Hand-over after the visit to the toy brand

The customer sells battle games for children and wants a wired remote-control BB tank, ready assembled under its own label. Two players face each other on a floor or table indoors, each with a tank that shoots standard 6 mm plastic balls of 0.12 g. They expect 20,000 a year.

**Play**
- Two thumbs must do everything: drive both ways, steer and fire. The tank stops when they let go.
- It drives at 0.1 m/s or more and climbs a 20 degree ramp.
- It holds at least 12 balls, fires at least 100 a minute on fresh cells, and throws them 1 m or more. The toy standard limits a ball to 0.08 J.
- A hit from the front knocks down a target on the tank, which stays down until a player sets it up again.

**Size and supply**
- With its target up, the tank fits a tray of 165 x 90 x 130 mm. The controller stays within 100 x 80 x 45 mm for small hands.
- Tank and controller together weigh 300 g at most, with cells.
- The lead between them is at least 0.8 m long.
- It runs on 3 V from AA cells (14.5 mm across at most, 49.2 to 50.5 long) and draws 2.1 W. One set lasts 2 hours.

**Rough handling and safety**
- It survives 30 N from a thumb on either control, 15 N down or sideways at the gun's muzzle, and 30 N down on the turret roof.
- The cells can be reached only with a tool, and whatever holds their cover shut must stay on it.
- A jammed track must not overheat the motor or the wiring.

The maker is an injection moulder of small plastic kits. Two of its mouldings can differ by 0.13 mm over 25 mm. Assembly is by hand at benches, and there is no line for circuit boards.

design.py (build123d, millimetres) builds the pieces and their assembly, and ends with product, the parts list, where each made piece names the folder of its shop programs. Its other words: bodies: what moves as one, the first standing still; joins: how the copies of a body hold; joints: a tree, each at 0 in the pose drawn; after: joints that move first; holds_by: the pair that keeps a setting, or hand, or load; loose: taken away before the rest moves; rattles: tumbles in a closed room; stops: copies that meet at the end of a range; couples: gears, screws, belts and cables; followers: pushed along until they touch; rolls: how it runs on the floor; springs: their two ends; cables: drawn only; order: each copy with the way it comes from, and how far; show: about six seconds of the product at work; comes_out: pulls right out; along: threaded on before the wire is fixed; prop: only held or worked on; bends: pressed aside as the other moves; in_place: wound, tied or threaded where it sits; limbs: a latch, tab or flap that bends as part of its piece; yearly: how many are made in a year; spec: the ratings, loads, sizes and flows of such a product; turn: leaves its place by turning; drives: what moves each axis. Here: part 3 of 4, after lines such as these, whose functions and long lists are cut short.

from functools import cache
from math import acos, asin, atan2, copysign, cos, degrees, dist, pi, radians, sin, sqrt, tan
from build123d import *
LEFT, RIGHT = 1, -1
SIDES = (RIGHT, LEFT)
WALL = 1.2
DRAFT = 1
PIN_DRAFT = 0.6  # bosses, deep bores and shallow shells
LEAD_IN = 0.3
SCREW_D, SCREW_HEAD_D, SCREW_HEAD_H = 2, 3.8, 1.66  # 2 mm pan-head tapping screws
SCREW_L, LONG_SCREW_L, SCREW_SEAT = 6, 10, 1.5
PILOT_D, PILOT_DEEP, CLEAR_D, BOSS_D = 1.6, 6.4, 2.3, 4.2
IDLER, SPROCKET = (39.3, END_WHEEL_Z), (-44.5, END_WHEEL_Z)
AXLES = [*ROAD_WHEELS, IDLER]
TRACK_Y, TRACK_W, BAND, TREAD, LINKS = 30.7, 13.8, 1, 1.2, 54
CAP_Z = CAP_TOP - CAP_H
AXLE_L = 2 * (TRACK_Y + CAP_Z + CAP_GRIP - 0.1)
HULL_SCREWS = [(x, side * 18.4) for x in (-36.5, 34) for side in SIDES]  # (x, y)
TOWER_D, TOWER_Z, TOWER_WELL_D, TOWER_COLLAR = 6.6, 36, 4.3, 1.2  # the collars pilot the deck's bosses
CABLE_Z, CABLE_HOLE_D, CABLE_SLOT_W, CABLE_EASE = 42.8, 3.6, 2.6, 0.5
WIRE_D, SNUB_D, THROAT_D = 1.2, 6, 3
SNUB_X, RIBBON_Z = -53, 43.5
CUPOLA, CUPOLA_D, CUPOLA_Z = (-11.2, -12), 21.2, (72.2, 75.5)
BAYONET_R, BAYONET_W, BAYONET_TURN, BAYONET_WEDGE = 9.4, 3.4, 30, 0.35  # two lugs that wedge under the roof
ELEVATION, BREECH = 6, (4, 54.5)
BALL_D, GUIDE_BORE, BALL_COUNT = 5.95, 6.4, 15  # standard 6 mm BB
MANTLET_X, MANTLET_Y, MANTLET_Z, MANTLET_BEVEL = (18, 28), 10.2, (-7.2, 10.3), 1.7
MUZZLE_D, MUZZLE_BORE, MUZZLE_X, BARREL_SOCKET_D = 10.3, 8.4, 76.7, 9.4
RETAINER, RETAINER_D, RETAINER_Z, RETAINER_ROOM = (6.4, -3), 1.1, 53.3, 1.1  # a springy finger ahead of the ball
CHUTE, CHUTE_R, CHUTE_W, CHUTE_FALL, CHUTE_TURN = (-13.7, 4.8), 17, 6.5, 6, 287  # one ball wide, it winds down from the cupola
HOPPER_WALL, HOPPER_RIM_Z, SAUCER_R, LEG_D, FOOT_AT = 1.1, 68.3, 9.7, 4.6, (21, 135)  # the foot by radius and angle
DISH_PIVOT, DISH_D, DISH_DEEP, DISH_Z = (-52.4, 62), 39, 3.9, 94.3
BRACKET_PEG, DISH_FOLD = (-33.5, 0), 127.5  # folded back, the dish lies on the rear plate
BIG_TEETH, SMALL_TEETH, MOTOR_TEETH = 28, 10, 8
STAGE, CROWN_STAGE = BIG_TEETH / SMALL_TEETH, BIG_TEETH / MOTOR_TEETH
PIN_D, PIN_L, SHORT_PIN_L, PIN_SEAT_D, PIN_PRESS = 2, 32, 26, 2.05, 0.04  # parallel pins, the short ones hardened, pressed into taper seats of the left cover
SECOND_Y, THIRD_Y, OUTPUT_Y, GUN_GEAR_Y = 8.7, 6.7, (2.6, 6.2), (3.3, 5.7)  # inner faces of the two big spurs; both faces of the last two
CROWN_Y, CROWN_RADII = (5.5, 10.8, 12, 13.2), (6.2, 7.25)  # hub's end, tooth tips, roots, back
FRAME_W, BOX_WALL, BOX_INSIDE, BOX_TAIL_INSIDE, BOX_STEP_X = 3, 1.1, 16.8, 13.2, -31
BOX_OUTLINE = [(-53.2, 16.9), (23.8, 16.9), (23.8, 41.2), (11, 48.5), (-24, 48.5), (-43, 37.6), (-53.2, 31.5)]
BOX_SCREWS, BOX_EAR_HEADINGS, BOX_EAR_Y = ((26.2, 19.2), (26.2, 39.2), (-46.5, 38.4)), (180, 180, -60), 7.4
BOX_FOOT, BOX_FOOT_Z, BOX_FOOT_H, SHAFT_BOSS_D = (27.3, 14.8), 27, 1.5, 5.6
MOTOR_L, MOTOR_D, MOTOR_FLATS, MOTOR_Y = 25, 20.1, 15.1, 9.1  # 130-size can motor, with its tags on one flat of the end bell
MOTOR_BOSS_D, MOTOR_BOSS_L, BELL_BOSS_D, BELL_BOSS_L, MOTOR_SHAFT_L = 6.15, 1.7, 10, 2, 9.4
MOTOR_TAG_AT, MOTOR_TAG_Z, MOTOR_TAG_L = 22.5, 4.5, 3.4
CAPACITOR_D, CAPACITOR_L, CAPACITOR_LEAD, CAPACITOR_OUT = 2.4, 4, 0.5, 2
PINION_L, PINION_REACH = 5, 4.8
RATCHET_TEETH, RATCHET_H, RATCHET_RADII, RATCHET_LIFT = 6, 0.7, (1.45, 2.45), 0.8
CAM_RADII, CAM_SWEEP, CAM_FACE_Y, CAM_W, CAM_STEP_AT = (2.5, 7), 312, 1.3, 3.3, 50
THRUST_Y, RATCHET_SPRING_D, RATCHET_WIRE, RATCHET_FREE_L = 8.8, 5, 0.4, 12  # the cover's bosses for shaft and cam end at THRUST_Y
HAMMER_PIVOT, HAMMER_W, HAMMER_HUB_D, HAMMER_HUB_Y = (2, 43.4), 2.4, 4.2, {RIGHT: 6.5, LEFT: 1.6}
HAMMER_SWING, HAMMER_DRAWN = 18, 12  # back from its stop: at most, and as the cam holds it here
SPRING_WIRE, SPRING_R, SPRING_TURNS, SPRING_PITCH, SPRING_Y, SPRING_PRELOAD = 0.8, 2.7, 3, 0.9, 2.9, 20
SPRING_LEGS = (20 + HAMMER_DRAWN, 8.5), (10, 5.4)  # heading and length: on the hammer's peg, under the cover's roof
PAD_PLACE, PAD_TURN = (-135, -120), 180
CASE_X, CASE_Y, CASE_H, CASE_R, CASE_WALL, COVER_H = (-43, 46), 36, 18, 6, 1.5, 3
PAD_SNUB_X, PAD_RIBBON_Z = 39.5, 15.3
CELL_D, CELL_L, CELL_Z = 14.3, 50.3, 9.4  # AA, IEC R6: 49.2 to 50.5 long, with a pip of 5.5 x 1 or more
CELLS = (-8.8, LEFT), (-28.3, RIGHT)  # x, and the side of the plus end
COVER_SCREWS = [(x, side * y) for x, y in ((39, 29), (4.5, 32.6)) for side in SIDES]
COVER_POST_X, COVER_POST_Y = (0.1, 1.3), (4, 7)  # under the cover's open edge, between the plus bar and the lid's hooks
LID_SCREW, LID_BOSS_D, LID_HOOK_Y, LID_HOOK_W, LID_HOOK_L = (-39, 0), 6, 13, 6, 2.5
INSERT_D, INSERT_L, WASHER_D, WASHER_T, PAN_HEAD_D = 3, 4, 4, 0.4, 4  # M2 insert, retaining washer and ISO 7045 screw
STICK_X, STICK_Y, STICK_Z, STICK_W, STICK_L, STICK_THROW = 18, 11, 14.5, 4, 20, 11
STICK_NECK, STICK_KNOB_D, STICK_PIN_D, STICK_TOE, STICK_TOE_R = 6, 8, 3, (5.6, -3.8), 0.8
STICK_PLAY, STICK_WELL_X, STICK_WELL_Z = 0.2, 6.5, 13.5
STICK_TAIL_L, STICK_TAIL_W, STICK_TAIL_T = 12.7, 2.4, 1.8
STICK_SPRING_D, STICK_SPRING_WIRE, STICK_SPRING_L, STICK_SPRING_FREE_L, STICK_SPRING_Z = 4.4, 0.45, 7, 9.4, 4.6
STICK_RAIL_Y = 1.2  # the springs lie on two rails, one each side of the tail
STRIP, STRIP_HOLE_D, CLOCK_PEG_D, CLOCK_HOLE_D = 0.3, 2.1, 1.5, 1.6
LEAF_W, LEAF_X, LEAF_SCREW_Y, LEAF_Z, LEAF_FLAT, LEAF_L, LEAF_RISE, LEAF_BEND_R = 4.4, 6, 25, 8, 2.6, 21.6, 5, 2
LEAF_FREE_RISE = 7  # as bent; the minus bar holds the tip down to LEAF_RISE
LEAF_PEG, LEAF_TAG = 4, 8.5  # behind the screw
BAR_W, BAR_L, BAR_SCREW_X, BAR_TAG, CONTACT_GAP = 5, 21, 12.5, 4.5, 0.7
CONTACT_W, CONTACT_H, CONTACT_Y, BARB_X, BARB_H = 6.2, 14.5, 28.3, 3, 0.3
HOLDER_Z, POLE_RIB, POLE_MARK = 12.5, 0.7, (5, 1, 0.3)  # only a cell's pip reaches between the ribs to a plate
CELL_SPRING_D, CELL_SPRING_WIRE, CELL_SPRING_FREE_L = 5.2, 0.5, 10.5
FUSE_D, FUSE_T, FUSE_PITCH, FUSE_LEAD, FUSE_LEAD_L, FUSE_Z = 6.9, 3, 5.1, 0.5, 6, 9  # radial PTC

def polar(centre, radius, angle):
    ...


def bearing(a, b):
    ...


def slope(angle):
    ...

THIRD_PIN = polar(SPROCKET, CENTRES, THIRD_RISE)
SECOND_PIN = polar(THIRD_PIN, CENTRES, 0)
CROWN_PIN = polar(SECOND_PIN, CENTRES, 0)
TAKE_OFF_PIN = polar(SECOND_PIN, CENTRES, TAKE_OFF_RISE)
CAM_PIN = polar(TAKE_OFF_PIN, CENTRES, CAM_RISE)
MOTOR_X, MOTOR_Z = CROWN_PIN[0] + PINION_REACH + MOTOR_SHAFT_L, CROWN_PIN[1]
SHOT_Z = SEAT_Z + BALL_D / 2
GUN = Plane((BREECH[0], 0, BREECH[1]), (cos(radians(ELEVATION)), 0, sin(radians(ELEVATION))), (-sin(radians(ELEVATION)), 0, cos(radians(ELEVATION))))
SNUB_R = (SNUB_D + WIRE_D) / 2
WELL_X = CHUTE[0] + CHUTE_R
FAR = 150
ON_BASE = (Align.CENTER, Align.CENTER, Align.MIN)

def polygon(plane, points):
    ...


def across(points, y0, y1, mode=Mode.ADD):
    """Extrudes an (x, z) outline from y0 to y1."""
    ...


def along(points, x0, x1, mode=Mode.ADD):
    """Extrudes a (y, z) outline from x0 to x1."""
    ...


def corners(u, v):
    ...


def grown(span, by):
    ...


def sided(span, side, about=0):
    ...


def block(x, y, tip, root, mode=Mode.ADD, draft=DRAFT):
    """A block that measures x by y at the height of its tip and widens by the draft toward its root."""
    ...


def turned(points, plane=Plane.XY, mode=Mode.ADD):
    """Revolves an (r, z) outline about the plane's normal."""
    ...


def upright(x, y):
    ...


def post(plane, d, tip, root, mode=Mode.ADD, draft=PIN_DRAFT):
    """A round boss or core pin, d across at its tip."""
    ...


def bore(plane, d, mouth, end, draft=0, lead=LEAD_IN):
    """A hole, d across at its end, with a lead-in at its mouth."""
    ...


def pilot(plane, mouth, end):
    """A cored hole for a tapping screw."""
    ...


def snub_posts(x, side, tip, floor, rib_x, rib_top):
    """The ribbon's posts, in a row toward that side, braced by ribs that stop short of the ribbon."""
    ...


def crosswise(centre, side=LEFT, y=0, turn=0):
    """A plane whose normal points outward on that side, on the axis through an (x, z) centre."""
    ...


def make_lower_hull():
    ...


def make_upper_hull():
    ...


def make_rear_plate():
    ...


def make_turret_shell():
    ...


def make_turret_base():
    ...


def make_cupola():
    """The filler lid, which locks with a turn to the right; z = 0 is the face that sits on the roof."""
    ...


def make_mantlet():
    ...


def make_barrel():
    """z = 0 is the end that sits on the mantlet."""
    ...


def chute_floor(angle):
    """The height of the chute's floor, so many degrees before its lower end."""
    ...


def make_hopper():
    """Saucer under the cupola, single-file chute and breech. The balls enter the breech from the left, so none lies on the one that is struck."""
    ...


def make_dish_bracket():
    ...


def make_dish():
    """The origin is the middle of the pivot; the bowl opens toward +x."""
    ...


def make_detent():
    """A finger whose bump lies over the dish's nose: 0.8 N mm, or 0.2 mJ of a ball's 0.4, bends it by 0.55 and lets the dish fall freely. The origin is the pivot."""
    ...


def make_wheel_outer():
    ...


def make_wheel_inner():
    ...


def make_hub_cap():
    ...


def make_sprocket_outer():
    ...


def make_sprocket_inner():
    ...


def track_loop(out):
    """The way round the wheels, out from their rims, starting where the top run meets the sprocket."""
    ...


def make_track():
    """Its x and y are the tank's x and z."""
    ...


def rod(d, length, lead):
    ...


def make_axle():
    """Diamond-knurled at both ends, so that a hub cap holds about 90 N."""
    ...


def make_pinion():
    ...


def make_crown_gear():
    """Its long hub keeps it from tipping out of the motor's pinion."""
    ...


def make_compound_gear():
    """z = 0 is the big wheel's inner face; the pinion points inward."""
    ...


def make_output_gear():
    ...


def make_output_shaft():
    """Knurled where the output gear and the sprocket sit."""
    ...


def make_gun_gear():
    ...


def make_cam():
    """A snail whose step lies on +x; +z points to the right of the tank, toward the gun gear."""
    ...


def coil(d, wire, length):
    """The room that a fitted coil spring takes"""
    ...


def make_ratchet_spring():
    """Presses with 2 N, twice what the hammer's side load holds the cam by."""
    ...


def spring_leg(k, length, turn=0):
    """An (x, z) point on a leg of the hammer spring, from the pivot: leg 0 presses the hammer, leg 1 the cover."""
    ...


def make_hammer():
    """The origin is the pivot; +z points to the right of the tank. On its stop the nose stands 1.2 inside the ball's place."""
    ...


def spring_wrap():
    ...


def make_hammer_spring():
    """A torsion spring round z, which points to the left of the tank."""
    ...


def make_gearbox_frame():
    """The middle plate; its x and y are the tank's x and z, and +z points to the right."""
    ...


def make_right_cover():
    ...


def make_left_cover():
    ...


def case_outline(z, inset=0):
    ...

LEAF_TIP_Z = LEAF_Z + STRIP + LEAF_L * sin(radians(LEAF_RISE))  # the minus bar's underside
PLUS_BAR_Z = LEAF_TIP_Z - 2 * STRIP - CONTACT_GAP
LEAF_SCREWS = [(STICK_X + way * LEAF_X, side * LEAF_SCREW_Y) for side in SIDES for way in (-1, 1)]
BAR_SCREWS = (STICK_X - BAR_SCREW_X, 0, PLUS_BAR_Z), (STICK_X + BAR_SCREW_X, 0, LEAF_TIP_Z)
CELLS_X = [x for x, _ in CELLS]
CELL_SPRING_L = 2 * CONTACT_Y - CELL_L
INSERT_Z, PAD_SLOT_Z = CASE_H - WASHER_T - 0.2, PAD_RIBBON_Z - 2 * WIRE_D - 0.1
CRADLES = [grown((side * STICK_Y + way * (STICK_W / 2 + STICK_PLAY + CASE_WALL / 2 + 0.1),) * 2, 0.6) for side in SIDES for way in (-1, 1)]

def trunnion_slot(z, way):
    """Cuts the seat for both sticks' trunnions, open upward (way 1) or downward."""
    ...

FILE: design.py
def make_controller_case():
    floor = CASE_WALL / 2
    with BuildPart() as case:
        extrude(case_outline(CASE_H), -CASE_H, taper=DRAFT)
        fillet(case.faces().sort_by(Axis.Z)[0].edges(), 1.5)
        extrude(case_outline(CASE_H, CASE_WALL), CASE_WALL - CASE_H, taper=DRAFT, mode=Mode.SUBTRACT)
        block((-WALL / 2, WALL / 2), grown((0, 0), CASE_Y - 1), CASE_H - 4, floor, draft=PIN_DRAFT)
        # two posts on the partition carry the cover, so that a thumb can't press the minus bar and the leaves down onto the plus bar
        for side in SIDES:
            block(COVER_POST_X, sided(COVER_POST_Y, side), CASE_H + COVER_H - CASE_WALL, floor, draft=PIN_DRAFT)
        # a peg clocks each leaf, and one both bars
        block((BAR_SCREWS[0][0], STICK_X + LEAF_X + LEAF_W / 2), (-WALL / 2, WALL / 2), PLUS_BAR_Z, floor, draft=PIN_DRAFT)
        for x, y in LEAF_SCREWS:
            block(grown((x, x), WALL / 2), sided((0, LEAF_PEG), copysign(1, y), y), LEAF_Z, floor, draft=PIN_DRAFT)
        for x, y, seat, strip in (*((x, y + copysign(LEAF_PEG, y), LEAF_Z, LEAF_Z) for x, y in LEAF_SCREWS), (STICK_X, 0, PLUS_BAR_Z, LEAF_TIP_Z)):
            post(upright(x, y), CLOCK_PEG_D + 0.6, seat, floor)
            turned([(0, seat), (CLOCK_PEG_D / 2, seat), (CLOCK_PEG_D / 2, strip + 2 * STRIP), (CLOCK_PEG_D / 2 - LEAD_IN, strip + 4 * STRIP), (0, strip + 4 * STRIP)], upright(x, y))
        for x, y, z in (*((x, y, CASE_H) for x, y in COVER_SCREWS), *((x, y, LEAF_Z) for x, y in LEAF_SCREWS), *BAR_SCREWS):
            post(upright(x, y), BOSS_D, z, floor)
            pilot(upright(x, y), z, z - PILOT_DEEP)
            if z == CASE_H:
                post(upright(x, y), BOSS_D - 1.8, z - PILOT_DEEP - WALL, 0, Mode.SUBTRACT)
        # the lid's boss, for its insert and its screw's washer
        lid_boss = upright(*LID_SCREW)
        post(lid_boss, LID_BOSS_D, CASE_H, floor)
        post(lid_boss, WASHER_D + 0.3, INSERT_Z, CASE_H, Mode.SUBTRACT)
        post(lid_boss, INSERT_D, INSERT_Z - INSERT_L - 0.8, INSERT_Z, Mode.SUBTRACT, draft=0)
        post(lid_boss, LID_BOSS_D - 2 * CASE_WALL, INSERT_Z - INSERT_L - 0.8 - CASE_WALL, 0, Mode.SUBTRACT)
        # under each stick a pocket holds two springs on rails and against lips, between which its tail swings below their lowest wire
        lip, pocket_top = STICK_TAIL_W / 2, STICK_SPRING_Z + STICK_SPRING_D / 2 + 0.5
        rail_top = STICK_SPRING_Z - sqrt((STICK_SPRING_D / 2) ** 2 - STICK_RAIL_Y ** 2) - 0.05
        for side in SIDES:
            y = side * STICK_Y
            block(grown((STICK_X,) * 2, lip + STICK_SPRING_L + WALL), grown((y, y), STICK_SPRING_D / 2 + 0.2 + WALL), pocket_top, floor, draft=PIN_DRAFT)
            block(grown((STICK_X,) * 2, 2 * lip), grown((y, y), STICK_TAIL_T / 2 + STICK_PLAY), CASE_WALL, pocket_top, Mode.SUBTRACT, PIN_DRAFT)
            for way in (-1, 1):
                block(sided((lip + 0.02, lip + STICK_SPRING_L - 0.02), way, STICK_X), grown((y, y), STICK_SPRING_D / 2 + 0.15), CASE_WALL, pocket_top, Mode.SUBTRACT, PIN_DRAFT)
            for way in (-1, 1):
                block(grown((STICK_X,) * 2, lip + STICK_SPRING_L + WALL / 2), sided((STICK_RAIL_Y, STICK_SPRING_D / 2 + WALL / 2), way, y), rail_top, floor, draft=PIN_DRAFT)
        for y in CRADLES:
            block(grown((STICK_X,) * 2, STICK_PIN_D / 2 + WALL), y, STICK_WELL_Z - STICK_PLAY, pocket_top, draft=PIN_DRAFT)
        trunnion_slot(STICK_Z, 1)
        # cradles for the cells; channels for their contacts, whose cheeks stand proud of the plates; plus and minus marks
        for side in SIDES:
            with BuildPart():
                block((CELLS_X[1] - CELL_D / 2, CELLS_X[0] + CELL_D / 2), grown((side * CELL_L / 3,) * 2, WALL / 2), CELL_Z - 3, floor)
                for x in CELLS_X:
                    post(crosswise((x, CELL_Z)), CELL_D + 0.2, CASE_Y, -CASE_Y, Mode.SUBTRACT, draft=0)
            for x, plus in CELLS:
                block(grown((x, x), CONTACT_W / 2 + 1.1), sided((CONTACT_Y - POLE_RIB, CONTACT_Y + STRIP + WALL), side), HOLDER_Z, floor, draft=PIN_DRAFT)
                block(grown((x, x), 0.45), sided((CONTACT_Y + 1, CASE_Y - 1), side), HOLDER_Z, floor, draft=PIN_DRAFT)
                block(grown((x, x), CONTACT_W / 2 + 0.05), sided((CELL_L / 2, CONTACT_Y + STRIP), side), CASE_WALL, HOLDER_Z, Mode.SUBTRACT, PIN_DRAFT)
                with Locations(*(Location((x, side * (CELL_L / 2 - 3), CASE_WALL), (0, 0, turn)) for turn in ((0, 90) if side == plus else (0,)))):
                    Box(*POLE_MARK, align=ON_BASE)
        # the ribbon's posts and its slot
        snub_posts(PAD_SNUB_X, RIGHT, CASE_H + 0.5, CASE_WALL, (PAD_SNUB_X, CASE_X[1] - 1), PAD_SLOT_Z)
        block(grown((CASE_X[1],) * 2, CASE_WALL + 0.5), grown((0, 0), CABLE_SLOT_W / 2), PAD_SLOT_Z, CASE_H + 1, Mode.SUBTRACT)
    return case.part


def case_top(x, screws, boss_d=BOSS_D + 1, head_d=SCREW_HEAD_D):
    """A stretch of the shallow shell that closes the case; z = 0 is its rim."""
    with BuildPart() as top:
        extrude(case_outline(0), COVER_H, taper=DRAFT)
        fillet(top.faces().sort_by(Axis.Z)[-1].edges(), 1.2)
        extrude(case_outline(0, CASE_WALL), COVER_H - CASE_WALL, mode=Mode.SUBTRACT)
        along(corners((-FAR, FAR), (-FAR, FAR)), *x, Mode.INTERSECT)
        for side in SIDES:
            block(grown((sum(x) / 2,) * 2, 4), sided((CASE_Y - CASE_WALL - 1.3, CASE_Y - CASE_WALL - 0.15), side), -1, COVER_H - 1, draft=0)
        for centre in screws:
            post(upright(*centre), boss_d, 0, COVER_H - 1)
            post(upright(*centre), head_d + 0.3, SCREW_SEAT, COVER_H, Mode.SUBTRACT)
            bore(upright(*centre), CLEAR_D, 0, COVER_H)
    return top.part

def make_controller_cover():
    under, throw = COVER_H - CASE_WALL / 2, STICK_NECK / 2 / cos(radians(STICK_THROW)) + (CASE_H + COVER_H - STICK_Z) * slope(STICK_THROW)
    with BuildPart() as cover:
        add(case_top((0.1, CASE_X[1]), COVER_SCREWS))
        # a boxed well round each stick takes the thumb's force from its trunnions
        for side in SIDES:
            x, y = grown((STICK_X,) * 2, STICK_WELL_X), grown((side * STICK_Y,) * 2, STICK_W / 2 + STICK_PLAY)
            block(grown(x, CASE_WALL), grown(y, CASE_WALL), STICK_WELL_Z - CASE_H, under, draft=PIN_DRAFT)
            block(x, y, COVER_H - CASE_WALL, STICK_WELL_Z - CASE_H, Mode.SUBTRACT, PIN_DRAFT)
        trunnion_slot(STICK_Z - CASE_H, -1)
        for way in (-1, 1):
            block(sided((CLOCK_PEG_D, LEAF_X + LEAF_W / 2), way, STICK_X), (-WALL / 2, WALL / 2), LEAF_TIP_Z + STRIP - CASE_H, under, draft=PIN_DRAFT)
        with Locations(*((STICK_X, side * STICK_Y, COVER_H - CASE_WALL) for side in SIDES)):
            Box(2 * throw, STICK_W + 2 * STICK_PLAY, CASE_WALL, align=ON_BASE, mode=Mode.SUBTRACT)
    return cover.part


def make_battery_lid():
    """Two hooks go under the cover's edge, and one captive screw holds the other end. Its ribs keep the cells and their contacts down."""
    under = COVER_H - CASE_WALL
    with BuildPart() as lid:
        add(case_top((CASE_X[0], -0.1), [LID_SCREW], LID_BOSS_D, PAN_HEAD_D))
        for side in SIDES:
            block((CELLS_X[1] - CELL_D / 4, CELLS_X[0] + CELL_D / 4), grown((side * CELL_L / 3,) * 2, 0.5), CELL_Z + CELL_D / 2 + 0.15 - CASE_H, COVER_H - CASE_WALL / 2)
            for x in CELLS_X:
                block(grown((x, x), 0.5), sided(grown((CONTACT_Y + STRIP / 2,) * 2, 0.9), side), CASE_WALL + CONTACT_H + 0.1 - CASE_H, COVER_H - CASE_WALL / 2)
            across([(-4, under), (-3, under - WALL), (LID_HOOK_L, under - WALL), (LID_HOOK_L, under - LEAD_IN), (LID_HOOK_L - 1, under)], *grown((side * LID_HOOK_Y,) * 2, LID_HOOK_W / 2))
    return lid.part


def make_stick():
    """The origin is the pivot, z its axis; the lever points along +y."""
    (x, y), r = STICK_TOE, STICK_TOE_R
    half = [(x - r, y), (x + r, y), (x + r, y + 1), (STICK_NECK / 2, 1), (STICK_NECK / 2, STICK_L)]
    with BuildPart() as stick:
        with BuildSketch():
            Polygon((0, y + 1.2), *half, *((-u, v) for u, v in half[::-1]), align=None)
            with Locations((x, y), (-x, y)):
                Circle(r)
            with Locations((0, STICK_L)):
                Circle(STICK_KNOB_D / 2)
        extrude(amount=STICK_W / 2, both=True)
        extrude(polygon(Plane.XY, corners((-STICK_TAIL_W / 2, STICK_TAIL_W / 2), (-STICK_TAIL_L, 0))), STICK_TAIL_T / 2, both=True)
        for side in SIDES:
            turned([(0, 0), (STICK_PIN_D / 2, 0), (STICK_PIN_D / 2, side * (STICK_W / 2 + 1.5)), (STICK_PIN_D / 2 - LEAD_IN, side * (STICK_W / 2 + 1.8)), (0, side * (STICK_W / 2 + 1.8))])
    return stick.part


def make_stick_spring():
    """Fitted with 2.8 N: a stick starts at 1.4 N on its knob, makes contact at 2.5 N and ends at 4.1 N."""
    return coil(STICK_SPRING_D, STICK_SPRING_WIRE, STICK_SPRING_L)


def strip_blank(points):
    with BuildSketch() as blank:
        Polygon(*points, align=None)
        fillet(blank.vertices(), STRIP)
    return blank.sketch


def strip_holes(peg):
    """A strip's screw hole, at the origin, and the hole for the peg that clocks it."""
    Hole(STRIP_HOLE_D / 2)
    with Locations((peg, 0)):
        Hole(CLOCK_HOLE_D / 2)


def bent_strip(x, width, runs):
    """A strip that leaves the flat at x: runs are (inside radius, angle, straight length)."""
    with BuildSketch(Plane.XZ) as section:
        with BuildLine():
            end, way = Vector(x, STRIP / 2), Vector(1, 0)
            for radius, angle, length in runs:
                arc = JernArc(end, way, radius + STRIP / 2, angle)
                end, way = arc @ 1 + (arc % 1) * length, arc % 1
                Line(arc @ 1, end)
        trace(line_width=STRIP)
    extrude(section.sketch, width / 2, both=True)


def make_switch_leaf():
    """The origin is its screw hole; the solder tag lies behind the peg, clear of the plastic. Free, it rises straight at LEAF_FREE_RISE; here the minus bar bows it."""
    bow = 2 * (LEAF_FREE_RISE - LEAF_RISE)
    with BuildPart() as leaf:
        extrude(polygon(Plane.XY, corners((-LEAF_TAG, LEAF_FLAT), (-LEAF_W / 2, LEAF_W / 2))), STRIP)
        strip_holes(-LEAF_PEG)
        bent_strip(LEAF_FLAT, LEAF_W, [(LEAF_BEND_R, LEAF_FREE_RISE, 1), ((LEAF_L - 2) / radians(bow), -bow, 1)])
    return leaf.part


def make_bus_bar():
    with BuildPart() as bar:
        extrude(strip_blank(corners((-BAR_TAG, BAR_L), (-BAR_W / 2, BAR_W / 2))), STRIP)
        strip_holes(BAR_SCREW_X)
    return bar.part


def contact_outline():
    """The cell contact's plate, with the barbs that bite into its channel's cheeks."""
    y = -CONTACT_W / 2
    edge = [(0, y + 0.1), (BARB_X, y - BARB_H), (BARB_X + 0.6, y), (CONTACT_H, y)]
    return [*edge, *((x, -y) for x, y in edge[::-1])]


def make_cell_contact():
    """A flat plate that stands in the case's channel; its top (+x) is the solder tag."""
    with BuildPart() as contact:
        extrude(strip_blank(contact_outline()), STRIP)
    return contact.part


def make_cell_spring():
    """Of carbon steel, since the motors' current runs through its wire. Presses the shortest cell with 3.8 N and the longest with 5.4."""
    return coil(CELL_SPRING_D, CELL_SPRING_WIRE, CELL_SPRING_L)


# Bought parts

def make_motor_case():
    """130-size can motor; its shaft leaves the front face, z = 0, along +z, and its tags point along +y."""
    with BuildPart() as motor:
        with BuildSketch():
            Circle(MOTOR_D / 2)
            Rectangle(MOTOR_D, MOTOR_FLATS, mode=Mode.INTERSECT)
        extrude(amount=-MOTOR_L)
        post(Plane.XY, MOTOR_BOSS_D, MOTOR_BOSS_L, 0, draft=0)
        post(Plane.XY, BELL_BOSS_D, -MOTOR_L - BELL_BOSS_L, -MOTOR_L, draft=0)
        with Locations(*((side * MOTOR_TAG_Z, (MOTOR_FLATS + MOTOR_TAG_L) / 2, -MOTOR_TAG_AT) for side in SIDES)):
            Box(2, MOTOR_TAG_L, STRIP)
        post(upright(MOTOR_TAG_Z + 2, MOTOR_TAG_Z), 1.5, 0.3 - MOTOR_L, -MOTOR_L, Mode.SUBTRACT, draft=0)  # marks the plus tag
        post(Plane.XY, PIN_D + 0.06, MOTOR_BOSS_L, -MOTOR_L, Mode.SUBTRACT, draft=0)
        post(Plane.XY, MOTOR_FLATS - 2.6, -2.9, 5.9 - MOTOR_L, Mode.SUBTRACT, draft=0)
    return motor.part


def make_motor_rotor():
    with BuildPart() as rotor:
        post(Plane.XY, PIN_D, MOTOR_SHAFT_L, 0.1 - MOTOR_L, draft=0)
        post(Plane.XY, MOTOR_FLATS - 3, -3, 6 - MOTOR_L, draft=0)
    return rotor.part


def make_capacitor():
    with BuildPart() as capacitor:
        Cylinder(CAPACITOR_D / 2, CAPACITOR_L)
        fillet(capacitor.edges().filter_by(GeomType.CIRCLE), 0.6)
        Cylinder(CAPACITOR_LEAD / 2, 2 * MOTOR_TAG_Z + 1)
    return capacitor.part


def make_fuse():
    """The origin is the middle of the disc's height, in the plane of its leads, which are bent out to the two contacts."""
    with BuildPart() as fuse:
        post(Plane.XZ, FUSE_D, FUSE_T - FUSE_LEAD + 0.1, 0.1 - FUSE_LEAD, draft=0)
        fillet(fuse.edges().filter_by(GeomType.CIRCLE), 0.4)
        for side in SIDES:
            with BuildLine(Plane.XZ, mode=Mode.PRIVATE) as lead:
                FilletPolyline((side * FUSE_PITCH / 2, 0), (side * FUSE_PITCH / 2, FUSE_LEAD_L), (side * (CELLS_X[0] - CELLS_X[1]) / 2, FUSE_LEAD_L), radius=1)
            sweep(Face(Wire.make_circle(FUSE_LEAD / 2, upright(side * FUSE_PITCH / 2, 0))), lead.wire())
    return fuse.part


def make_screw(length):
    r, head = SCREW_D / 2, SCREW_HEAD_D / 2
    with BuildPart() as screw:
        turned([(0, -length), (0.2, -length), (r, 1.6 - length), (r, 0), (head, 0), (head, 0.96), (1.3, SCREW_HEAD_H), (0, SCREW_HEAD_H)])
        with Locations((0, 0, SCREW_HEAD_H)):
            Box(2, 0.5, 1.6, mode=Mode.SUBTRACT)
            Box(0.5, 2, 1.6, mode=Mode.SUBTRACT)
    return screw.part


def make_lid_screw():
    r, head = SCREW_D / 2, PAN_HEAD_D / 2
    with BuildPart() as screw:
        turned([(0, -SCREW_L), (r - 0.25, -SCREW_L), (r, 0.25 - SCREW_L), (r, 0), (head, 0), (head, 0.7), (1.2, 1.6), (0, 1.6)])
        with Locations((0, 0, 1.6)):
            Box(2, 0.5, 1.6, mode=Mode.SUBTRACT)
            Box(0.5, 2, 1.6, mode=Mode.SUBTRACT)
    return screw.part


def ring(d, z0, z1):
    """The lid screw's insert or washer."""
    with BuildPart() as piece:
        turned(corners((SCREW_D / 2, d / 2), (z0, z1)))
    return piece.part


def make_cell():
    r, shoulder = CELL_D / 2, CELL_L - 1.2
    with BuildPart() as cell:
        turned([(0, 0), (r - 0.4, 0), (r, 0.5), (r, shoulder - 0.5), (r - 0.4, shoulder), (2.55, shoulder), (2.55, CELL_L), (0, CELL_L)])
    return cell.part


def make_ball():
    with BuildPart() as ball:
        Sphere(BALL_D / 2)
    return ball.part


def make_cable_tie():
    with BuildPart() as tie:
        with BuildSketch():
            SlotOverall(4 * WIRE_D + 1.8, WIRE_D + 1.8)
            with Locations((0, WIRE_D + 0.9)):
                Rectangle(3, 2.6)
            SlotOverall(4 * WIRE_D, WIRE_D, mode=Mode.SUBTRACT)
        extrude(amount=1, both=True)
    return tie.part


# Where things stand

def meshing(driver, turn, teeth, driven, driven_teeth):
    """The angle at which a gear's teeth fall into the gaps of its driver."""
    line = bearing(driver, driven)
    return line + 180 + 180 / driven_teeth - (turn - line) * teeth / driven_teeth


SECOND_TURN = meshing(CROWN_PIN, 0, SMALL_TEETH, SECOND_PIN, BIG_TEETH)
THIRD_TURN = meshing(SECOND_PIN, SECOND_TURN, SMALL_TEETH, THIRD_PIN, BIG_TEETH)
OUTPUT_TURN = meshing(THIRD_PIN, THIRD_TURN, SMALL_TEETH, SPROCKET, BIG_TEETH)
TAKE_OFF_TURN = meshing(SECOND_PIN, SECOND_TURN, SMALL_TEETH, TAKE_OFF_PIN, BIG_TEETH)
CAM_TURN = CAM_STEP_AT - (CAM_STEP_AT - meshing(TAKE_OFF_PIN, TAKE_OFF_TURN, SMALL_TEETH, CAM_PIN, BIG_TEETH)) % (360 / BIG_TEETH)
PAD = Location((*PAD_PLACE, 0), (0, 0, PAD_TURN))


def on_axis(centre, side, y=0, turn=0):
    return crosswise(centre, side, y, turn).location


def motor_place(side):
    """Each motor lies with its tags outward, so its marked tag, on its own +x, is the upper one on the left and the lower on the right."""
    return Plane((MOTOR_X, side * MOTOR_Y, MOTOR_Z), (0, 0, side), (-1, 0, 0)).location


def hopper_balls():
    """The balls that wait in the chute; the first leans on the one in the breech."""
    step, rest = 2 * degrees(asin((BALL_D + 0.02) / 2 / CHUTE_R)), BALL_D / 2 / cos(radians(CHUTE_FALL))
    return [(*polar(CHUTE, CHUTE_R, k * step), chute_floor(k * step) + rest) for k in range(BALL_COUNT - 1)]


TIE_Y, TIE_OFF = 4 * SNUB_R, 3.3  # each tie lies behind the gap between the last two posts

if __name__ == "__main__":
    wheel_outer, wheel_inner, cap, axle, track = make_wheel_outer(), make_wheel_inner(), make_hub_cap(), make_axle(), make_track()
    sprocket_outer, sprocket_inner, shaft, output_gear = make_sprocket_outer(), make_sprocket_inner(), make_output_shaft(), make_output_gear()
    compound, crown, pinion, motor_case, motor_rotor = make_compound_gear(), make_crown_gear(), make_pinion(), make_motor_case(), make_motor_rotor()
    pin, short_pin, screw, long_screw = rod(PIN_D, PIN_L, 0.2), rod(PIN_D, SHORT_PIN_L, 0.2), make_screw(SCREW_L), make_screw(LONG_SCREW_L)
    stick, leaf, bar, contact, cell = make_stick(), make_switch_leaf(), make_bus_bar(), make_cell_contact(), make_cell()
    capacitor, ball, tie, stick_spring, cell_spring = make_capacitor(), make_ball(), make_cable_tie(), make_stick_spring(), make_cell_spring()
    middle = on_axis((0, 0), RIGHT)
    assembly = Compound(children=[
        Location() * make_lower_hull(),  # Lower hull-1
        Location() * make_upper_hull(),  # Upper hull-1
        Location() * make_rear_plate(),  # Rear plate-1
        Location() * make_turret_base(),  # Turret base-1
        Location() * make_turret_shell(),  # Turret shell-1
        Location((*CUPOLA, CUPOLA_Z[0])) * make_cupola(),  # Cupola-1
        GUN.location * make_mantlet(),  # Mantlet-1
        GUN.location * Location((MANTLET_X[1], 0, 0), (0, 90, 0)) * make_barrel(),  # Barrel-1
        Location() * make_hopper(),  # Hopper-1
        Location() * make_dish_bracket(),  # Dish bracket-1
        Location((DISH_PIVOT[0], 0, DISH_PIVOT[1])) * make_dish(),  # Dish-1
        on_axis(DISH_PIVOT, RIGHT) * make_detent(),  # Detent-1
        *[on_axis(centre, LEFT, -AXLE_L / 2) * axle for centre in AXLES],  # Axle
        *[on_axis(centre, side, TRACK_Y) * wheel_outer for side in SIDES for centre in AXLES],  # Wheel outer
        *[on_axis(centre, side, TRACK_Y) * wheel_inner for side in SIDES for centre in AXLES],  # Wheel inner
        *[on_axis(centre, side, TRACK_Y + CAP_Z) * cap for side in SIDES for centre in AXLES],  # Hub cap
        *[on_axis(SPROCKET, side, TRACK_Y, track_loop(0)[1]) * sprocket_outer for side in SIDES],  # Sprocket outer
        *[on_axis(SPROCKET, side, TRACK_Y) * sprocket_inner for side in SIDES],  # Sprocket inner
        *[on_axis((0, 0), RIGHT, -side * TRACK_Y) * track for side in SIDES],  # Track
        middle * make_gearbox_frame(),  # Gearbox frame-1
        middle * make_right_cover(),  # Right cover-1
        middle * make_left_cover(),  # Left cover-1
        *[on_axis(centre, LEFT, -PIN_L / 2) * pin for centre in (SECOND_PIN, CROWN_PIN, TAKE_OFF_PIN, CAM_PIN)],  # Gear pin
        *[on_axis(centre, LEFT, -SHORT_PIN_L / 2) * short_pin for centre in (THIRD_PIN, HAMMER_PIVOT)],  # Short pin
        *[motor_place(side) * motor_case for side in SIDES],  # Motor case
        *[motor_place(side) * motor_rotor for side in SIDES],  # Motor rotor
        *[motor_place(side) * Location((0, 0, MOTOR_SHAFT_L - PINION_L)) * pinion for side in SIDES],  # Pinion
        *[Location((MOTOR_X + MOTOR_TAG_AT + (STRIP + CAPACITOR_LEAD) / 2, side * (MOTOR_Y + MOTOR_FLATS / 2 + CAPACITOR_OUT), MOTOR_Z)) * capacitor for side in SIDES],  # Capacitor
        *[on_axis(CROWN_PIN, side) * crown for side in SIDES],  # Crown gear
        *[on_axis(SECOND_PIN, side, SECOND_Y, SECOND_TURN) * compound for side in SIDES],  # Compound gear
        *[on_axis(THIRD_PIN, side, THIRD_Y, THIRD_TURN) * compound for side in SIDES],  # Compound gear
        on_axis(TAKE_OFF_PIN, RIGHT, THIRD_Y, TAKE_OFF_TURN) * compound,  # Compound gear-5
        *[on_axis(SPROCKET, side, 0, OUTPUT_TURN) * output_gear for side in SIDES],  # Output gear
        *[on_axis(SPROCKET, side) * shaft for side in SIDES],  # Output shaft
        on_axis(CAM_PIN, RIGHT, 0, CAM_TURN) * make_gun_gear(),  # Gun gear-1
        on_axis(CAM_PIN, RIGHT, 0, CAM_TURN) * make_cam(),  # Cam-1
        on_axis(CAM_PIN, LEFT, CAM_FACE_Y) * make_ratchet_spring(),  # Ratchet spring-1
        on_axis(HAMMER_PIVOT, RIGHT, 0, HAMMER_DRAWN) * make_hammer(),  # Hammer-1
        on_axis(HAMMER_PIVOT, LEFT, SPRING_Y, SPRING_LEGS[0][0] - 90) * make_hammer_spring(),  # Hammer spring-1
        *[on_axis(centre, RIGHT, FRAME_W / 2 + SCREW_SEAT) * long_screw for centre in BOX_SCREWS],  # Gearbox screw
        *[Location((BOX_FOOT[0], side * BOX_FOOT[1], BOX_FOOT_Z + BOX_FOOT_H)) * screw for side in SIDES],  # Screw
        *[Location((x, y, TOWER_Z - SCREW_SEAT), (180, 0, 0)) * screw for x, y in HULL_SCREWS],  # Screw
        GUN.location * Location((0, 0, SHOT_Z)) * ball,  # Ball-1
        *[Location(spot) * ball for spot in hopper_balls()],  # Ball
        Location((SNUB_X + TIE_OFF, TIE_Y, RIBBON_Z), (0, 90, 0)) * tie,  # Cable tie-1
        PAD * Location((PAD_SNUB_X - TIE_OFF, -TIE_Y, PAD_RIBBON_Z), (180, 90, 0)) * tie,  # Cable tie-2
        PAD * make_controller_case(),  # Controller case-1
        PAD * Location((0, 0, CASE_H)) * make_controller_cover(),  # Controller cover-1
        PAD * Location((0, 0, CASE_H)) * make_battery_lid(),  # Battery lid-1
        *[PAD * on_axis((STICK_X, STICK_Z), RIGHT, -side * STICK_Y) * stick for side in SIDES],  # Stick
        *[PAD * Plane((STICK_X + way * STICK_TAIL_W / 2, side * STICK_Y, STICK_SPRING_Z), z_dir=(way, 0, 0)).location * stick_spring for side in SIDES for way in (-1, 1)],  # Stick spring
        *[PAD * Location((x, y, LEAF_Z), (0, 0, -90 if y > 0 else 90)) * leaf for x, y in LEAF_SCREWS],  # Switch leaf
        *[PAD * Location(seat, (0, 0, turn)) * bar for seat, turn in zip(BAR_SCREWS, (0, 180))],  # Bus bar
        *[PAD * Plane((x, side * CONTACT_Y, CASE_WALL), (0, 0, 1), (0, side, 0)).location * contact for side in SIDES for x in CELLS_X],  # Cell contact
        *[PAD * on_axis((x, CELL_Z), plus, -CONTACT_Y) * cell_spring for x, plus in CELLS],  # Cell spring
        PAD * Location((sum(CELLS_X) / 2, -CONTACT_Y - STRIP - FUSE_LEAD / 2, FUSE_Z)) * make_fuse(),  # Fuse-1
        *[PAD * on_axis((x, CELL_Z), plus, CONTACT_Y - CELL_L) * cell for x, plus in CELLS],  # Cell
        *[PAD * Location((x, y, LEAF_Z + STRIP)) * screw for x, y in LEAF_SCREWS],  # Screw
        *[PAD * Location((x, y, z + STRIP)) * screw for x, y, z in BAR_SCREWS],  # Screw
        *[PAD * Location((x, y, CASE_H + SCREW_SEAT)) * screw for x, y in COVER_SCREWS],  # Screw
        PAD * Location((*LID_SCREW, INSERT_Z)) * ring(INSERT_D, -INSERT_L, 0),  # Insert-1
        PAD * Location((*LID_SCREW, INSERT_Z)) * ring(WASHER_D, 0, WASHER_T),  # Retaining washer-1
        PAD * Location((*LID_SCREW, CASE_H + SCREW_SEAT)) * make_lid_screw(),  # Lid screw-1
    ])


# The product

def copies(name, *numbers):
    return [f"{name}-{n}" for n in numbers]


def made(material, finish, *names, **more):
    return {name: {"folder": name.lower().replace(" ", "_"), "material": material, "finish": finish, **more} for name in names}


def in_pad(x, y, z):
    return tuple((PAD * Location((x, y, z))).position)


def wire(finish, points):
    """A core through these points; at each it runs along the mean of the two stretches that meet there."""
    ways = [(Vector(b) - Vector(a)).normalized() for a, b in zip(points, points[1:])]
    return {"d": WIRE_D, "finish": finish, "through": [["frame", list(p), list((a + b).normalized())] for p, a, b in zip(points, ways[:1] + ways, ways + ways[-1:])]}


def snubbed(x, side, z):
    """A core's way from its slot round the posts at x to the far side of its tie; on the left it runs toward +x."""
    turn = [*(polar((0, SNUB_R), SNUB_R, angle) for angle in range(-90, 90, 15)), *(polar((0, 3 * SNUB_R), SNUB_R, angle) for angle in range(270, 75, -15))]
    return [(x + side * u, side * v, z) for u, v in ((-SNUB_R, 0), (-1, 0), *turn, *((TIE_OFF + u, TIE_Y) for u in (-2, 1, 2.4)))]


def ribbon_core(k, side, tag):
    """Core k of the ribbon, counted from the top: from a switch leaf to a motor's upper (1) or lower tag (-1). The front leaves go to the lower tags."""
    off, front = (k - 1.5) * WIRE_D, tag < 0
    x, z = STICK_X - tag * LEAF_X, PAD_RIBBON_Z - off
    across_pad = [(31.2, -13, z), (30, -10, z), (30, 0, z), (30, 14, z), (26.5, 21, z - 0.5)] if side == LEFT else [(30.5, -16, z), (26.5, -21, z - 0.5)]
    to_leaf = [(x + 1, side * 27, z - 2.5), (x, side * (LEAF_SCREW_Y + LEAF_TAG - 1.5), LEAF_Z + STRIP + WIRE_D / 2)]
    pad = [(CASE_X[1] + 2, 0, z), *snubbed(PAD_SNUB_X, RIGHT, z), *across_pad, *to_leaf][::-1]
    # the free length is a metre on the product
    loop = [(-191 + 0.2 * off, -119 + 0.5 * off, 14 - 0.85 * off), (-204 + 0.8 * off, -105 + 0.6 * off, 8), (-213 + off, -70, 1.5), (-212 + off, -28, 8), (-188 + 0.5 * off, 1 - 0.85 * off, 26), (-153, 2 - off, 35.4),
            (-122, 2 - off, 41.5), (-94, 1 - 0.95 * off, 42.3 - 0.3 * off), (-68, 0, RIBBON_Z - off)]
    lane, roof, tag_x, tag_y = side * (8 if front else 9.4), BOX_OUTLINE[3][1] + 0.9, MOTOR_X + MOTOR_TAG_AT, side * (MOTOR_Y + MOTOR_FLATS / 2 + MOTOR_TAG_L - 0.3)
    out = 1.5 if front else 0
    fan = [(-44.6, 13, RIBBON_Z - off), (-43.2, 9, RIBBON_Z - off), (-42.5, 0, RIBBON_Z - off), (-37, lane * 0.85, RIBBON_Z - off)] if side == RIGHT else [(-43, lane + 4.5, RIBBON_Z - off), (-37, lane + 0.5, 44.2 - off / 2)]
    over = [(-30, lane, 47), (-22, lane, roof), (-7, lane, roof), (10.5, lane, roof), (15, lane, 47.3), (19.3 + out, lane + side * 1.5, 44.8 - out / 2),
            (21.3 + out, side * 15.5, 44.2 - out / 2), (21.3 + out, side * 18.4, 43.1 - out / 2), (21.3 + out, tag_y, 40 - out / 2)]
    down = [(tag_x + 3.2, tag_y + side * 0.6, 33.5), (tag_x + 3, tag_y + side * 0.6, 28)] if front else []
    return [*(in_pad(*p) for p in pad), *loop, *snubbed(SNUB_X, LEFT, RIBBON_Z - off), *fan, *over, *down, (tag_x + 0.7, tag_y, MOTOR_Z + tag * (MOTOR_TAG_Z + 0.5))]


def cell_lead(*points):
    return [in_pad(*p) for p in points]


BLUE, WHEEL_GREY, NATURAL, CASE_GREY = "#3a5c75 plastic", "#45413e plastic", "#ece8dc plastic", "#3b3d40 plastic"
MOTOR = "130-size DC motor 3 V 2 W, 12,300 rpm, 2.1 A stalled, knurled shaft"
NAMES = {RIGHT: "right", LEFT: "left"}
TRAINS = [(NAMES[side], side, n) for n, side in enumerate(SIDES, 1)]
WHEELS = [(f"{NAMES[side]} {'idler' if centre == IDLER else f'wheel {k + 1}'}", side, centre, n * len(AXLES) + k + 1) for n, side in enumerate(SIDES) for k, centre in enumerate(AXLES)]
BALLS, PINS = copies("Ball", *range(1, BALL_COUNT + 1)), [*copies("Gear pin", 1, 2, 3, 4), *copies("Short pin", 1, 2)]
Y, UP, DOWN, FROM_RIGHT = [0, 1, 0], [0, 0, 1], [0, 0, -1], [0, -1, 0]
FLIGHT = MUZZLE_X + 40
RELEASE = 93  # the right sprocket's angle at which the cam drops the hammer
RETAINER_SWING = 4
CONTACT_TAG = CONTACT_Y + STRIP + WIRE_D / 2, CASE_WALL + CONTACT_H - 1  # y, z


def hinge(name, centre, y=0, moves=None, **more):
    return {"name": name, "type": "hinge", "on": "frame", "moves": moves or name, "at": [centre[0], y, centre[1]], "axis": Y, **more}


def put(names, way, travel=40, **more):
    return {"put": [names] if isinstance(names, str) else names, "from": way, "travel": travel, **more}


def shot(turns, left):
    run = lambda more, **others: {"right track": 360 * turns + RELEASE + more, "left track": left + more, **others}
    return [{"move": run(-5, retainer=RETAINER_SWING), "seconds": 0.5, "steady": True}, {"move": run(100, shot=FLIGHT), "seconds": 0.35, "steady": True},
            {"move": run(260), "seconds": 0.5, "steady": True}, {"move": {"shot": 0}, "seconds": 0.02}, {"move": {"retainer": 0}, "seconds": 0.02}]


def spring_end(k):
    x, z = spring_leg(k, SPRING_LEGS[k][1])
    return [HAMMER_PIVOT[0] + x, SPRING_Y + k * SPRING_PITCH * spring_wrap() / 360, HAMMER_PIVOT[1] + z]


product = {
    "name": "Wired remote-control BB tank",
    "yearly": 20000,
    "pieces": {
        **made("PS", BLUE, "Lower hull", "Upper hull", "Rear plate", "Turret base", "Turret shell", "Cupola", "Mantlet", "Barrel", "Dish bracket", "Dish"),
        **made("ABS", BLUE, "Hopper"),
        **made("PS", BLUE, "Detent", flexible=True),
        **made("PS", WHEEL_GREY, "Wheel outer", "Wheel inner"),
        **made("PP", WHEEL_GREY, "Hub cap"),
        **made("ABS", WHEEL_GREY, "Sprocket outer", "Sprocket inner"),
        **made("rubber", "black rubber", "Track"),
        **made("ABS", "black plastic", "Gearbox frame", "Right cover", "Left cover", "Stick"),
        **made("acetal (POM)", NATURAL, "Pinion", "Crown gear", "Compound gear", "Output gear", "Gun gear", "Cam", "Hammer"),
        **made("PS", CASE_GREY, "Controller case", "Controller cover", "Battery lid"),
        **made("cold-heading steel C10C", "zinc steel", "Axle", "Output shaft"),
        **made("stainless spring steel 301", "stainless steel", "Hammer spring"),
        **made("stainless steel 304", "stainless steel", "Ratchet spring", "Stick spring"),
        **made("spring steel", "nickel", "Cell spring"),
        **made("phosphor bronze", "phosphor bronze", "Switch leaf", flexible=True),
        **made("phosphor bronze", "nickel", "Cell contact", flexible=True),
        **made("phosphor bronze", "phosphor bronze", "Bus bar"),
        "Motor case": {"bought": MOTOR, "material": "steel", "finish": "zinc steel", "grams": 12},
        "Motor rotor": {"bought": MOTOR, "material": "steel", "finish": "steel", "grams": 5},
        "Capacitor": {"bought": "axial ceramic capacitor 100 nF 50 V", "finish": "#c8902e plastic", "grams": 0.15},
        "Fuse": {"bought": "radial PTC resettable fuse, 0.75 A hold, 1.3 A trip", "finish": "#d9b526 plastic", "grams": 0.3},
        "Gear pin": {"bought": f"ISO2338 {PIN_D}x{PIN_L}"},
        "Short pin": {"bought": f"hardened steel dowel pin {PIN_D} x {SHORT_PIN_L}", "material": "steel", "finish": "steel", "grams": 0.64},
        "Screw": {"bought": f"TAPPING {SCREW_D}x{SCREW_L}"},
        "Gearbox screw": {"bought": f"TAPPING {SCREW_D}x{LONG_SCREW_L}"},
        "Lid screw": {"bought": f"ISO7045 M{SCREW_D}x{SCREW_L}"},
        "Insert": {"bought": f"INSERT M{SCREW_D}x{INSERT_L}"},
        "Retaining washer": {"bought": "nylon retaining washer for M2 captive screws, 4 x 0.4", "material": "PA6", "finish": "white plastic", "grams": 0.01},
        "Cell": {"bought": "CELL AA", "grams": 23},
        "Cable tie": {"bought": "nylon cable tie 2 x 60", "material": "PA6", "finish": "black plastic", "grams": 0.05},
        "Ball": {"bought": "plastic BB 6 mm 0.12 g", "material": "PS", "finish": "#e8c93a plastic", "grams": 0.12, "prop": True, "rattles": True},
    },
    "bodies": {
        "frame": ["Lower hull-1"],
        **{f"{name} sprocket": [f"{piece}-{n}" for piece in ("Output shaft", "Output gear", "Sprocket outer", "Sprocket inner")] for name, _, n in TRAINS},
        **{f"{name} third gear": copies("Compound gear", n + 2) for name, _, n in TRAINS},
        **{f"{name} second gear": copies("Compound gear", n) for name, _, n in TRAINS},
        **{f"{name} crown": copies("Crown gear", n) for name, _, n in TRAINS},
        **{f"{name} rotor": [f"Motor rotor-{n}", f"Pinion-{n}"] for name, _, n in TRAINS},
        **{name: [f"Wheel outer-{n}", f"Wheel inner-{n}"] for name, _, _, n in WHEELS},
        **{f"{name} stick": copies("Stick", n) for name, _, n in TRAINS},
        "take-off gear": ["Compound gear-5"],
        "gun gear": ["Gun gear-1"],
        "cam": ["Cam-1"],
        "hammer": ["Hammer-1"],
        "dish": ["Dish-1"],
        "cupola": ["Cupola-1"],
        "ball": ["Ball-1"],
    },
    # glue is solvent cement
    "joins": [
        *[[f"{a}-1", f"{b}-1", "glue"] for a, b in (("Rear plate", "Upper hull"), ("Turret base", "Upper hull"), ("Turret shell", "Turret base"), ("Mantlet", "Turret base"),
                                                    ("Mantlet", "Turret shell"), ("Hopper", "Upper hull"), ("Hopper", "Mantlet"), ("Barrel", "Mantlet"), ("Dish bracket", "Turret shell"), ("Detent", "Dish bracket"))],
        *[[pin, "Left cover-1", "press"] for pin in PINS],
        ["Insert-1", "Controller case-1", "press"],
        *[[f"Cell spring-{n}", f"Cell contact-{k}", "solder"] for n, k in ((1, 1), (2, 4))],
        *[["Fuse-1", f"Cell contact-{n}", "solder"] for n in (1, 2)],  # the contacts themselves hold in their channels by barbs
        *[[f"Wheel outer-{n}", f"Wheel inner-{n}", "glue"] for *_, n in WHEELS],
        *[[f"Hub cap-{n}", f"Axle-{AXLES.index(centre) + 1}", "press"] for _, _, centre, n in WHEELS],
        *[[f"{a}-{n}", f"{b}-{n}", how] for _, _, n in TRAINS for a, b, how in (("Sprocket inner", "Sprocket outer", "glue"), ("Sprocket outer", "Output shaft", "press"), ("Output gear", "Output shaft", "press"),
                                                                               ("Pinion", "Motor rotor", "press"), ("Capacitor", "Motor case", "solder"))],
    ],

    "joints": [
        *[hinge(f"{name} track", SPROCKET, side * TRACK_Y, f"{name} sprocket") for name, side, _ in TRAINS],
        *[hinge(f"{name} {gear}", centre, side * y) for name, side, _ in TRAINS for gear, centre, y in (("third gear", THIRD_PIN, THIRD_Y), ("second gear", SECOND_PIN, SECOND_Y), ("crown", CROWN_PIN, CROWN_Y[1]))],
        *[{**hinge(f"{name} rotor", (MOTOR_X, MOTOR_Z), side * MOTOR_Y), "axis": [1, 0, 0]} for name, side, _ in TRAINS],
        *[hinge(name, centre, side * TRACK_Y) for name, side, centre, _ in WHEELS],
        hinge("take-off gear", TAKE_OFF_PIN, -THIRD_Y),
        hinge("gun gear", CAM_PIN, -GUN_GEAR_Y[0]),
        # in reverse the hammer's tail holds the cam, which lifts over the saw teeth while the gun gear turns on under it; only the lift is a joint
        {"name": "ratchet", "type": "slide", "on": "gun gear", "moves": "cam", "at": [CAM_PIN[0], 0, CAM_PIN[1]], "axis": Y, "range": [0, RATCHET_LIFT]},
        hinge("hammer", HAMMER_PIVOT, range=[HAMMER_DRAWN - HAMMER_SWING, HAMMER_DRAWN]),
        hinge("dish", DISH_PIVOT, range=[-DISH_FOLD, 0], holds_by=["Detent-1", "Dish-1"]),
        {"name": "filler lid", "type": "turn-slide", "on": "frame", "moves": "cupola", "at": [*CUPOLA, CUPOLA_Z[0]], "axis": UP, "range": {"slide": [0, 10], "turn": [0, BAYONET_TURN]},
         "after": {"filler lid.turn": BAYONET_TURN}, "comes_out": True},
        {"name": "shot", "type": "slide", "on": "frame", "moves": "ball", "at": list(GUN.from_local_coords((0, 0, SHOT_Z))), "axis": list(GUN.x_dir), "range": [0, FLIGHT], "loose": True,
         "after": {"retainer": RETAINER_SWING}},
        # two springs bring each stick back to the middle
        *[{"name": f"{name} stick", "type": "hinge", "on": "frame", "moves": f"{name} stick", "at": list(in_pad(STICK_X, side * STICK_Y, STICK_Z)), "axis": FROM_RIGHT,
           "range": [-STICK_THROW, STICK_THROW], "holds_by": "hand"} for name, side, _ in TRAINS],
    ],
    "limbs": [{"name": "retainer", "of": "Hopper-1", "box": [[*(v - 1 for v in RETAINER), RETAINER_Z - 0.1], [*(v + 1 for v in RETAINER), HOPPER_RIM_Z - WALL - 0.1]],
               "at": [*RETAINER, HOPPER_RIM_Z - WALL], "axis": [-1, 0, 0], "range": [0, RETAINER_SWING]}],
    "stops": [
        {"joint": "hammer", "at": HAMMER_DRAWN, "between": ["Hammer-1", "Gearbox frame-1"]},
        {"joint": "ratchet", "at": 0, "between": ["Cam-1", "Gun gear-1"]},
        {"joint": "ratchet", "at": RATCHET_LIFT, "between": ["Cam-1", "Left cover-1"]},
        {"joint": "dish", "at": 0, "between": ["Dish-1", "Dish bracket-1"]},
        {"joint": "dish", "at": -DISH_FOLD, "between": ["Dish-1", "Rear plate-1"]},
        *[{"joint": f"filler lid.{move}", "at": 0, "between": ["Cupola-1", "Turret shell-1"]} for move in ("slide", "turn")],
        *[{"joint": f"{name} stick", "at": way * STICK_THROW, "between": [f"Stick-{n}", "Controller cover-1"]} for name, _, n in TRAINS for way in (-1, 1)],
    ],
    "couples": [
        *[couple for name, side, n in TRAINS for couple in (
            {"follows": f"{name} third gear", "drive": f"{name} track", "ratio": -STAGE, "between": [f"Compound gear-{n + 2}", f"Output gear-{n}"]},
            {"follows": f"{name} second gear", "drive": f"{name} third gear", "ratio": -STAGE, "between": copies("Compound gear", n, n + 2)},
            {"follows": f"{name} crown", "drive": f"{name} second gear", "ratio": -STAGE, "between": [f"Crown gear-{n}", f"Compound gear-{n}"]},
            {"follows": f"{name} rotor", "drive": f"{name} crown", "ratio": -side * CROWN_STAGE, "between": [f"Pinion-{n}", f"Crown gear-{n}"]})],
        {"follows": "take-off gear", "drive": "right second gear", "ratio": -1 / STAGE, "between": copies("Compound gear", 5, 1)},
        {"follows": "gun gear", "drive": "take-off gear", "ratio": -1 / STAGE, "between": ["Gun gear-1", "Compound gear-5"]},
        *[{"follows": name, "drive": f"{NAMES[side]} track", "between": [f"Wheel outer-{n}", f"Sprocket outer-{SIDES.index(side) + 1}"], "belt": f"Track-{SIDES.index(side) + 1}"} for name, side, _, n in WHEELS],
    ],
    "followers": [{"joint": "hammer", "between": ["Hammer-1", "Cam-1"], "toward": 1}],
    "springs": [
        {"copy": "Hammer spring-1", "from": ["frame", spring_end(1)], "to": ["hammer", spring_end(0)]},
        {"copy": "Ratchet spring-1", "from": ["frame", [CAM_PIN[0], THRUST_Y, CAM_PIN[1]]], "to": ["cam", [CAM_PIN[0], CAM_FACE_Y, CAM_PIN[1]]]},
        # the spring that the tail leaves stays on its lips
        *[{"copy": f"Stick spring-{2 * n - 1 + k}", "from": ["frame", list(in_pad(STICK_X + way * (STICK_TAIL_W / 2 + STICK_SPRING_L), side * STICK_Y, STICK_SPRING_Z))],
           "to": [f"{name} stick", list(in_pad(STICK_X + way * STICK_TAIL_W / 2, side * STICK_Y, STICK_SPRING_Z))]} for name, side, n in TRAINS for k, way in enumerate((-1, 1))],
    ],
    "bends": [["Detent-1", "Dish-1"], *([f"Switch leaf-{k}", f"Stick-{(k + 1) // 2}"] for k in range(1, 5))],
    # 0.6 mN m rated and 3.5 stalled at 3 V (2.2 on fresh cells), through 76.8 : 1 at 65%; driving and firing take half the rated torque, at 10,200 rpm
    "drives": [{"joint": f"{name} track", "by": [f"Motor case-{n}", f"Motor rotor-{n}"], "rated": 0.03, "peak": 0.12, "speed": 840, "brake": False} for name, _, n in TRAINS],
    "rolls": {"along": [1, 0, 0], "wheels": [[name, f"Wheel outer-{n}"] for name, side, centre, n in WHEELS if centre != IDLER], "driven_by": WHEELS[0][0]},
    # One rail: two AA cells, 3 V, joined in series by the PTC fuse; 0.7 A driving; one stalled motor takes 1.4 A from fresh cells, which trips it.
    # Cells to the plus and the minus bar: the red and the black lead. Each motor's driver is its stick's pair of leaves:
    # right motor by the blue and the red core, left motor by the yellow and the white, each 0.2 mm2. 100 nF lies across each motor.
    # The gear trains are mirrored, so the motors must turn against each other. Both sticks forward put plus on the red core, at the right motor's
    # marked tag, and on the yellow core, at the left motor's unmarked tag.
    # A stick presses one leaf from the minus bar onto the plus bar: 0.7 of gap and 0.6 of overtravel at its tip. At rest its toes stand clear of the leaves.
    # A stick that is let go leaves both its cores on the minus bar: the supply is open and the motor brakes. There are no sensors.
    "cables": [
        wire("#1f3fa8 plastic", ribbon_core(0, RIGHT, 1)),
        wire("#d2301c plastic", ribbon_core(1, RIGHT, -1)),
        wire("#f0d21e plastic", ribbon_core(2, LEFT, -1)),
        wire("#f2f2ee plastic", ribbon_core(3, LEFT, 1)),
        wire("#d2301c plastic", cell_lead((CELLS_X[0] + 1, *CONTACT_TAG), (-3, CONTACT_Y + 0.8, 15.4), (1.5, 25, 15), (2.4, 12, 13), (BAR_SCREWS[0][0] - BAR_TAG + 1, 1.5, PLUS_BAR_Z + STRIP + WIRE_D / 2))),
        wire("black plastic", cell_lead((CELLS_X[1] + 1, *CONTACT_TAG), (-20, CONTACT_Y + 2.5, 15.5), (-5, CONTACT_Y + 2.6, 16.8), (2, 27.5, 17), (10, 19, 13), (22, 17.5, 12), (29, 13, 11.5),
                                         (BAR_SCREWS[1][0] + BAR_TAG - 1, 1.5, LEAF_TIP_Z + STRIP + WIRE_D / 2))),
    ],
    "order": [
        *[{"group": f"{name} motor", "steps": [{"put": [f"Motor case-{n}", f"Motor rotor-{n}"]}, put(f"Pinion-{n}", [-1, 0, 0], 10), put(f"Capacitor-{n}", [1, 0, 0], 10)]} for name, _, n in TRAINS],
        *[{"group": f"{name} shaft", "steps": [{"put": [f"Output shaft-{n}"]}, put(f"Output gear-{n}", [0, -side, 0], 10)]} for name, side, n in TRAINS],
        {"group": "gearbox", "steps": [
            {"put": ["Left cover-1"]},
            put(PINS, FROM_RIGHT),
            # the hammer spring goes over its boss and is wound onto its ledge; the hammer goes in on its stop, and the cam draws it later
            *[put(name, FROM_RIGHT, 45) for name in ("Crown gear-2", "@left motor", "Compound gear-2", "Compound gear-4", "@left shaft", "Ratchet spring-1", "Hammer spring-1", "Gearbox frame-1", "Cam-1", "Hammer-1",
                                                     "Gun gear-1", "@right shaft", "Compound gear-3", "Compound gear-5", "Compound gear-1", "@right motor", "Crown gear-1", "Right cover-1")],
            put(copies("Gearbox screw", 1, 2, 3), FROM_RIGHT)]},
        {"put": ["Lower hull-1"]},
        put("@gearbox", UP),
        put(copies("Screw", 1, 2), UP),
        put(copies("Axle", *range(1, len(AXLES) + 1)), FROM_RIGHT, 70),
        *[{"group": name, "steps": [{"put": [f"Wheel inner-{n}"]}, put(f"Wheel outer-{n}", [0, side, 0], 10)]} for name, side, _, n in WHEELS],
        *[put(f"@{name}", [0, side, 0], 20) for name, side, _, _ in WHEELS],
        *[put([f"Hub cap-{n}" for _, at, _, n in WHEELS if at == side], [0, side, 0], 10) for side in SIDES],
        *[{"group": f"{name} sprocket", "steps": [{"put": [f"Sprocket outer-{n}"]}, put(f"Sprocket inner-{n}", [0, -side, 0], 10)]} for name, side, n in TRAINS],
        *[put(f"@{name} sprocket", [0, side, 0], 20) for name, side, _ in TRAINS],
        {"put": copies("Track", 1, 2), "in_place": "wound"},  # endless loops that are stretched over the wheels
        {"group": "deck", "steps": [{"put": ["Upper hull-1"]}, put("Rear plate-1", [-1, 0, 0], 10), {"put": ["Cable tie-1"], "in_place": "tied"}]},
        put("@deck", UP),  # the ribbon is soldered to the gearbox on the bench, and only laid round the posts and into the open slot here; cables have no steps
        put(copies("Screw", 3, 4, 5, 6), DOWN),
        put("Turret base-1", UP),
        put("Hopper-1", UP),
        put("Mantlet-1", UP),
        {"put": BALLS[:1], "path": [[0, 0.2, 4], [WELL_X - BREECH[0], 0, 0], [0, CHUTE[1], 0], [0, 0, 30]]},  # by way of the chute's end
        *[put(ball, UP) for ball in BALLS[1:]],
        put("Turret shell-1", UP),
        put("Barrel-1", list(GUN.x_dir), 20),
        {"group": "bracket", "steps": [{"put": ["Dish bracket-1"]}, put("Detent-1", DOWN, 20)]},
        put("@bracket", UP),
        {"put": ["Dish-1"], "turn": {"at": [DISH_PIVOT[0], 0, DISH_PIVOT[1]], "axis": Y, "angle": -90}, "path": [[0, 0, 3], [-1.2, 0, 2], [0, 0, 30]]},
        put("Cupola-1", UP, turn={"at": [*CUPOLA, CUPOLA_Z[0]], "axis": UP, "angle": BAYONET_TURN}),
        # fuse, springs, leads and cores are soldered to their strips in a jig, before these go into the case
        {"group": "link", "steps": [{"put": ["Fuse-1"]}, put(copies("Cell contact", 1, 2), FROM_RIGHT, 10), put("Cell spring-1", FROM_RIGHT, 10)]},
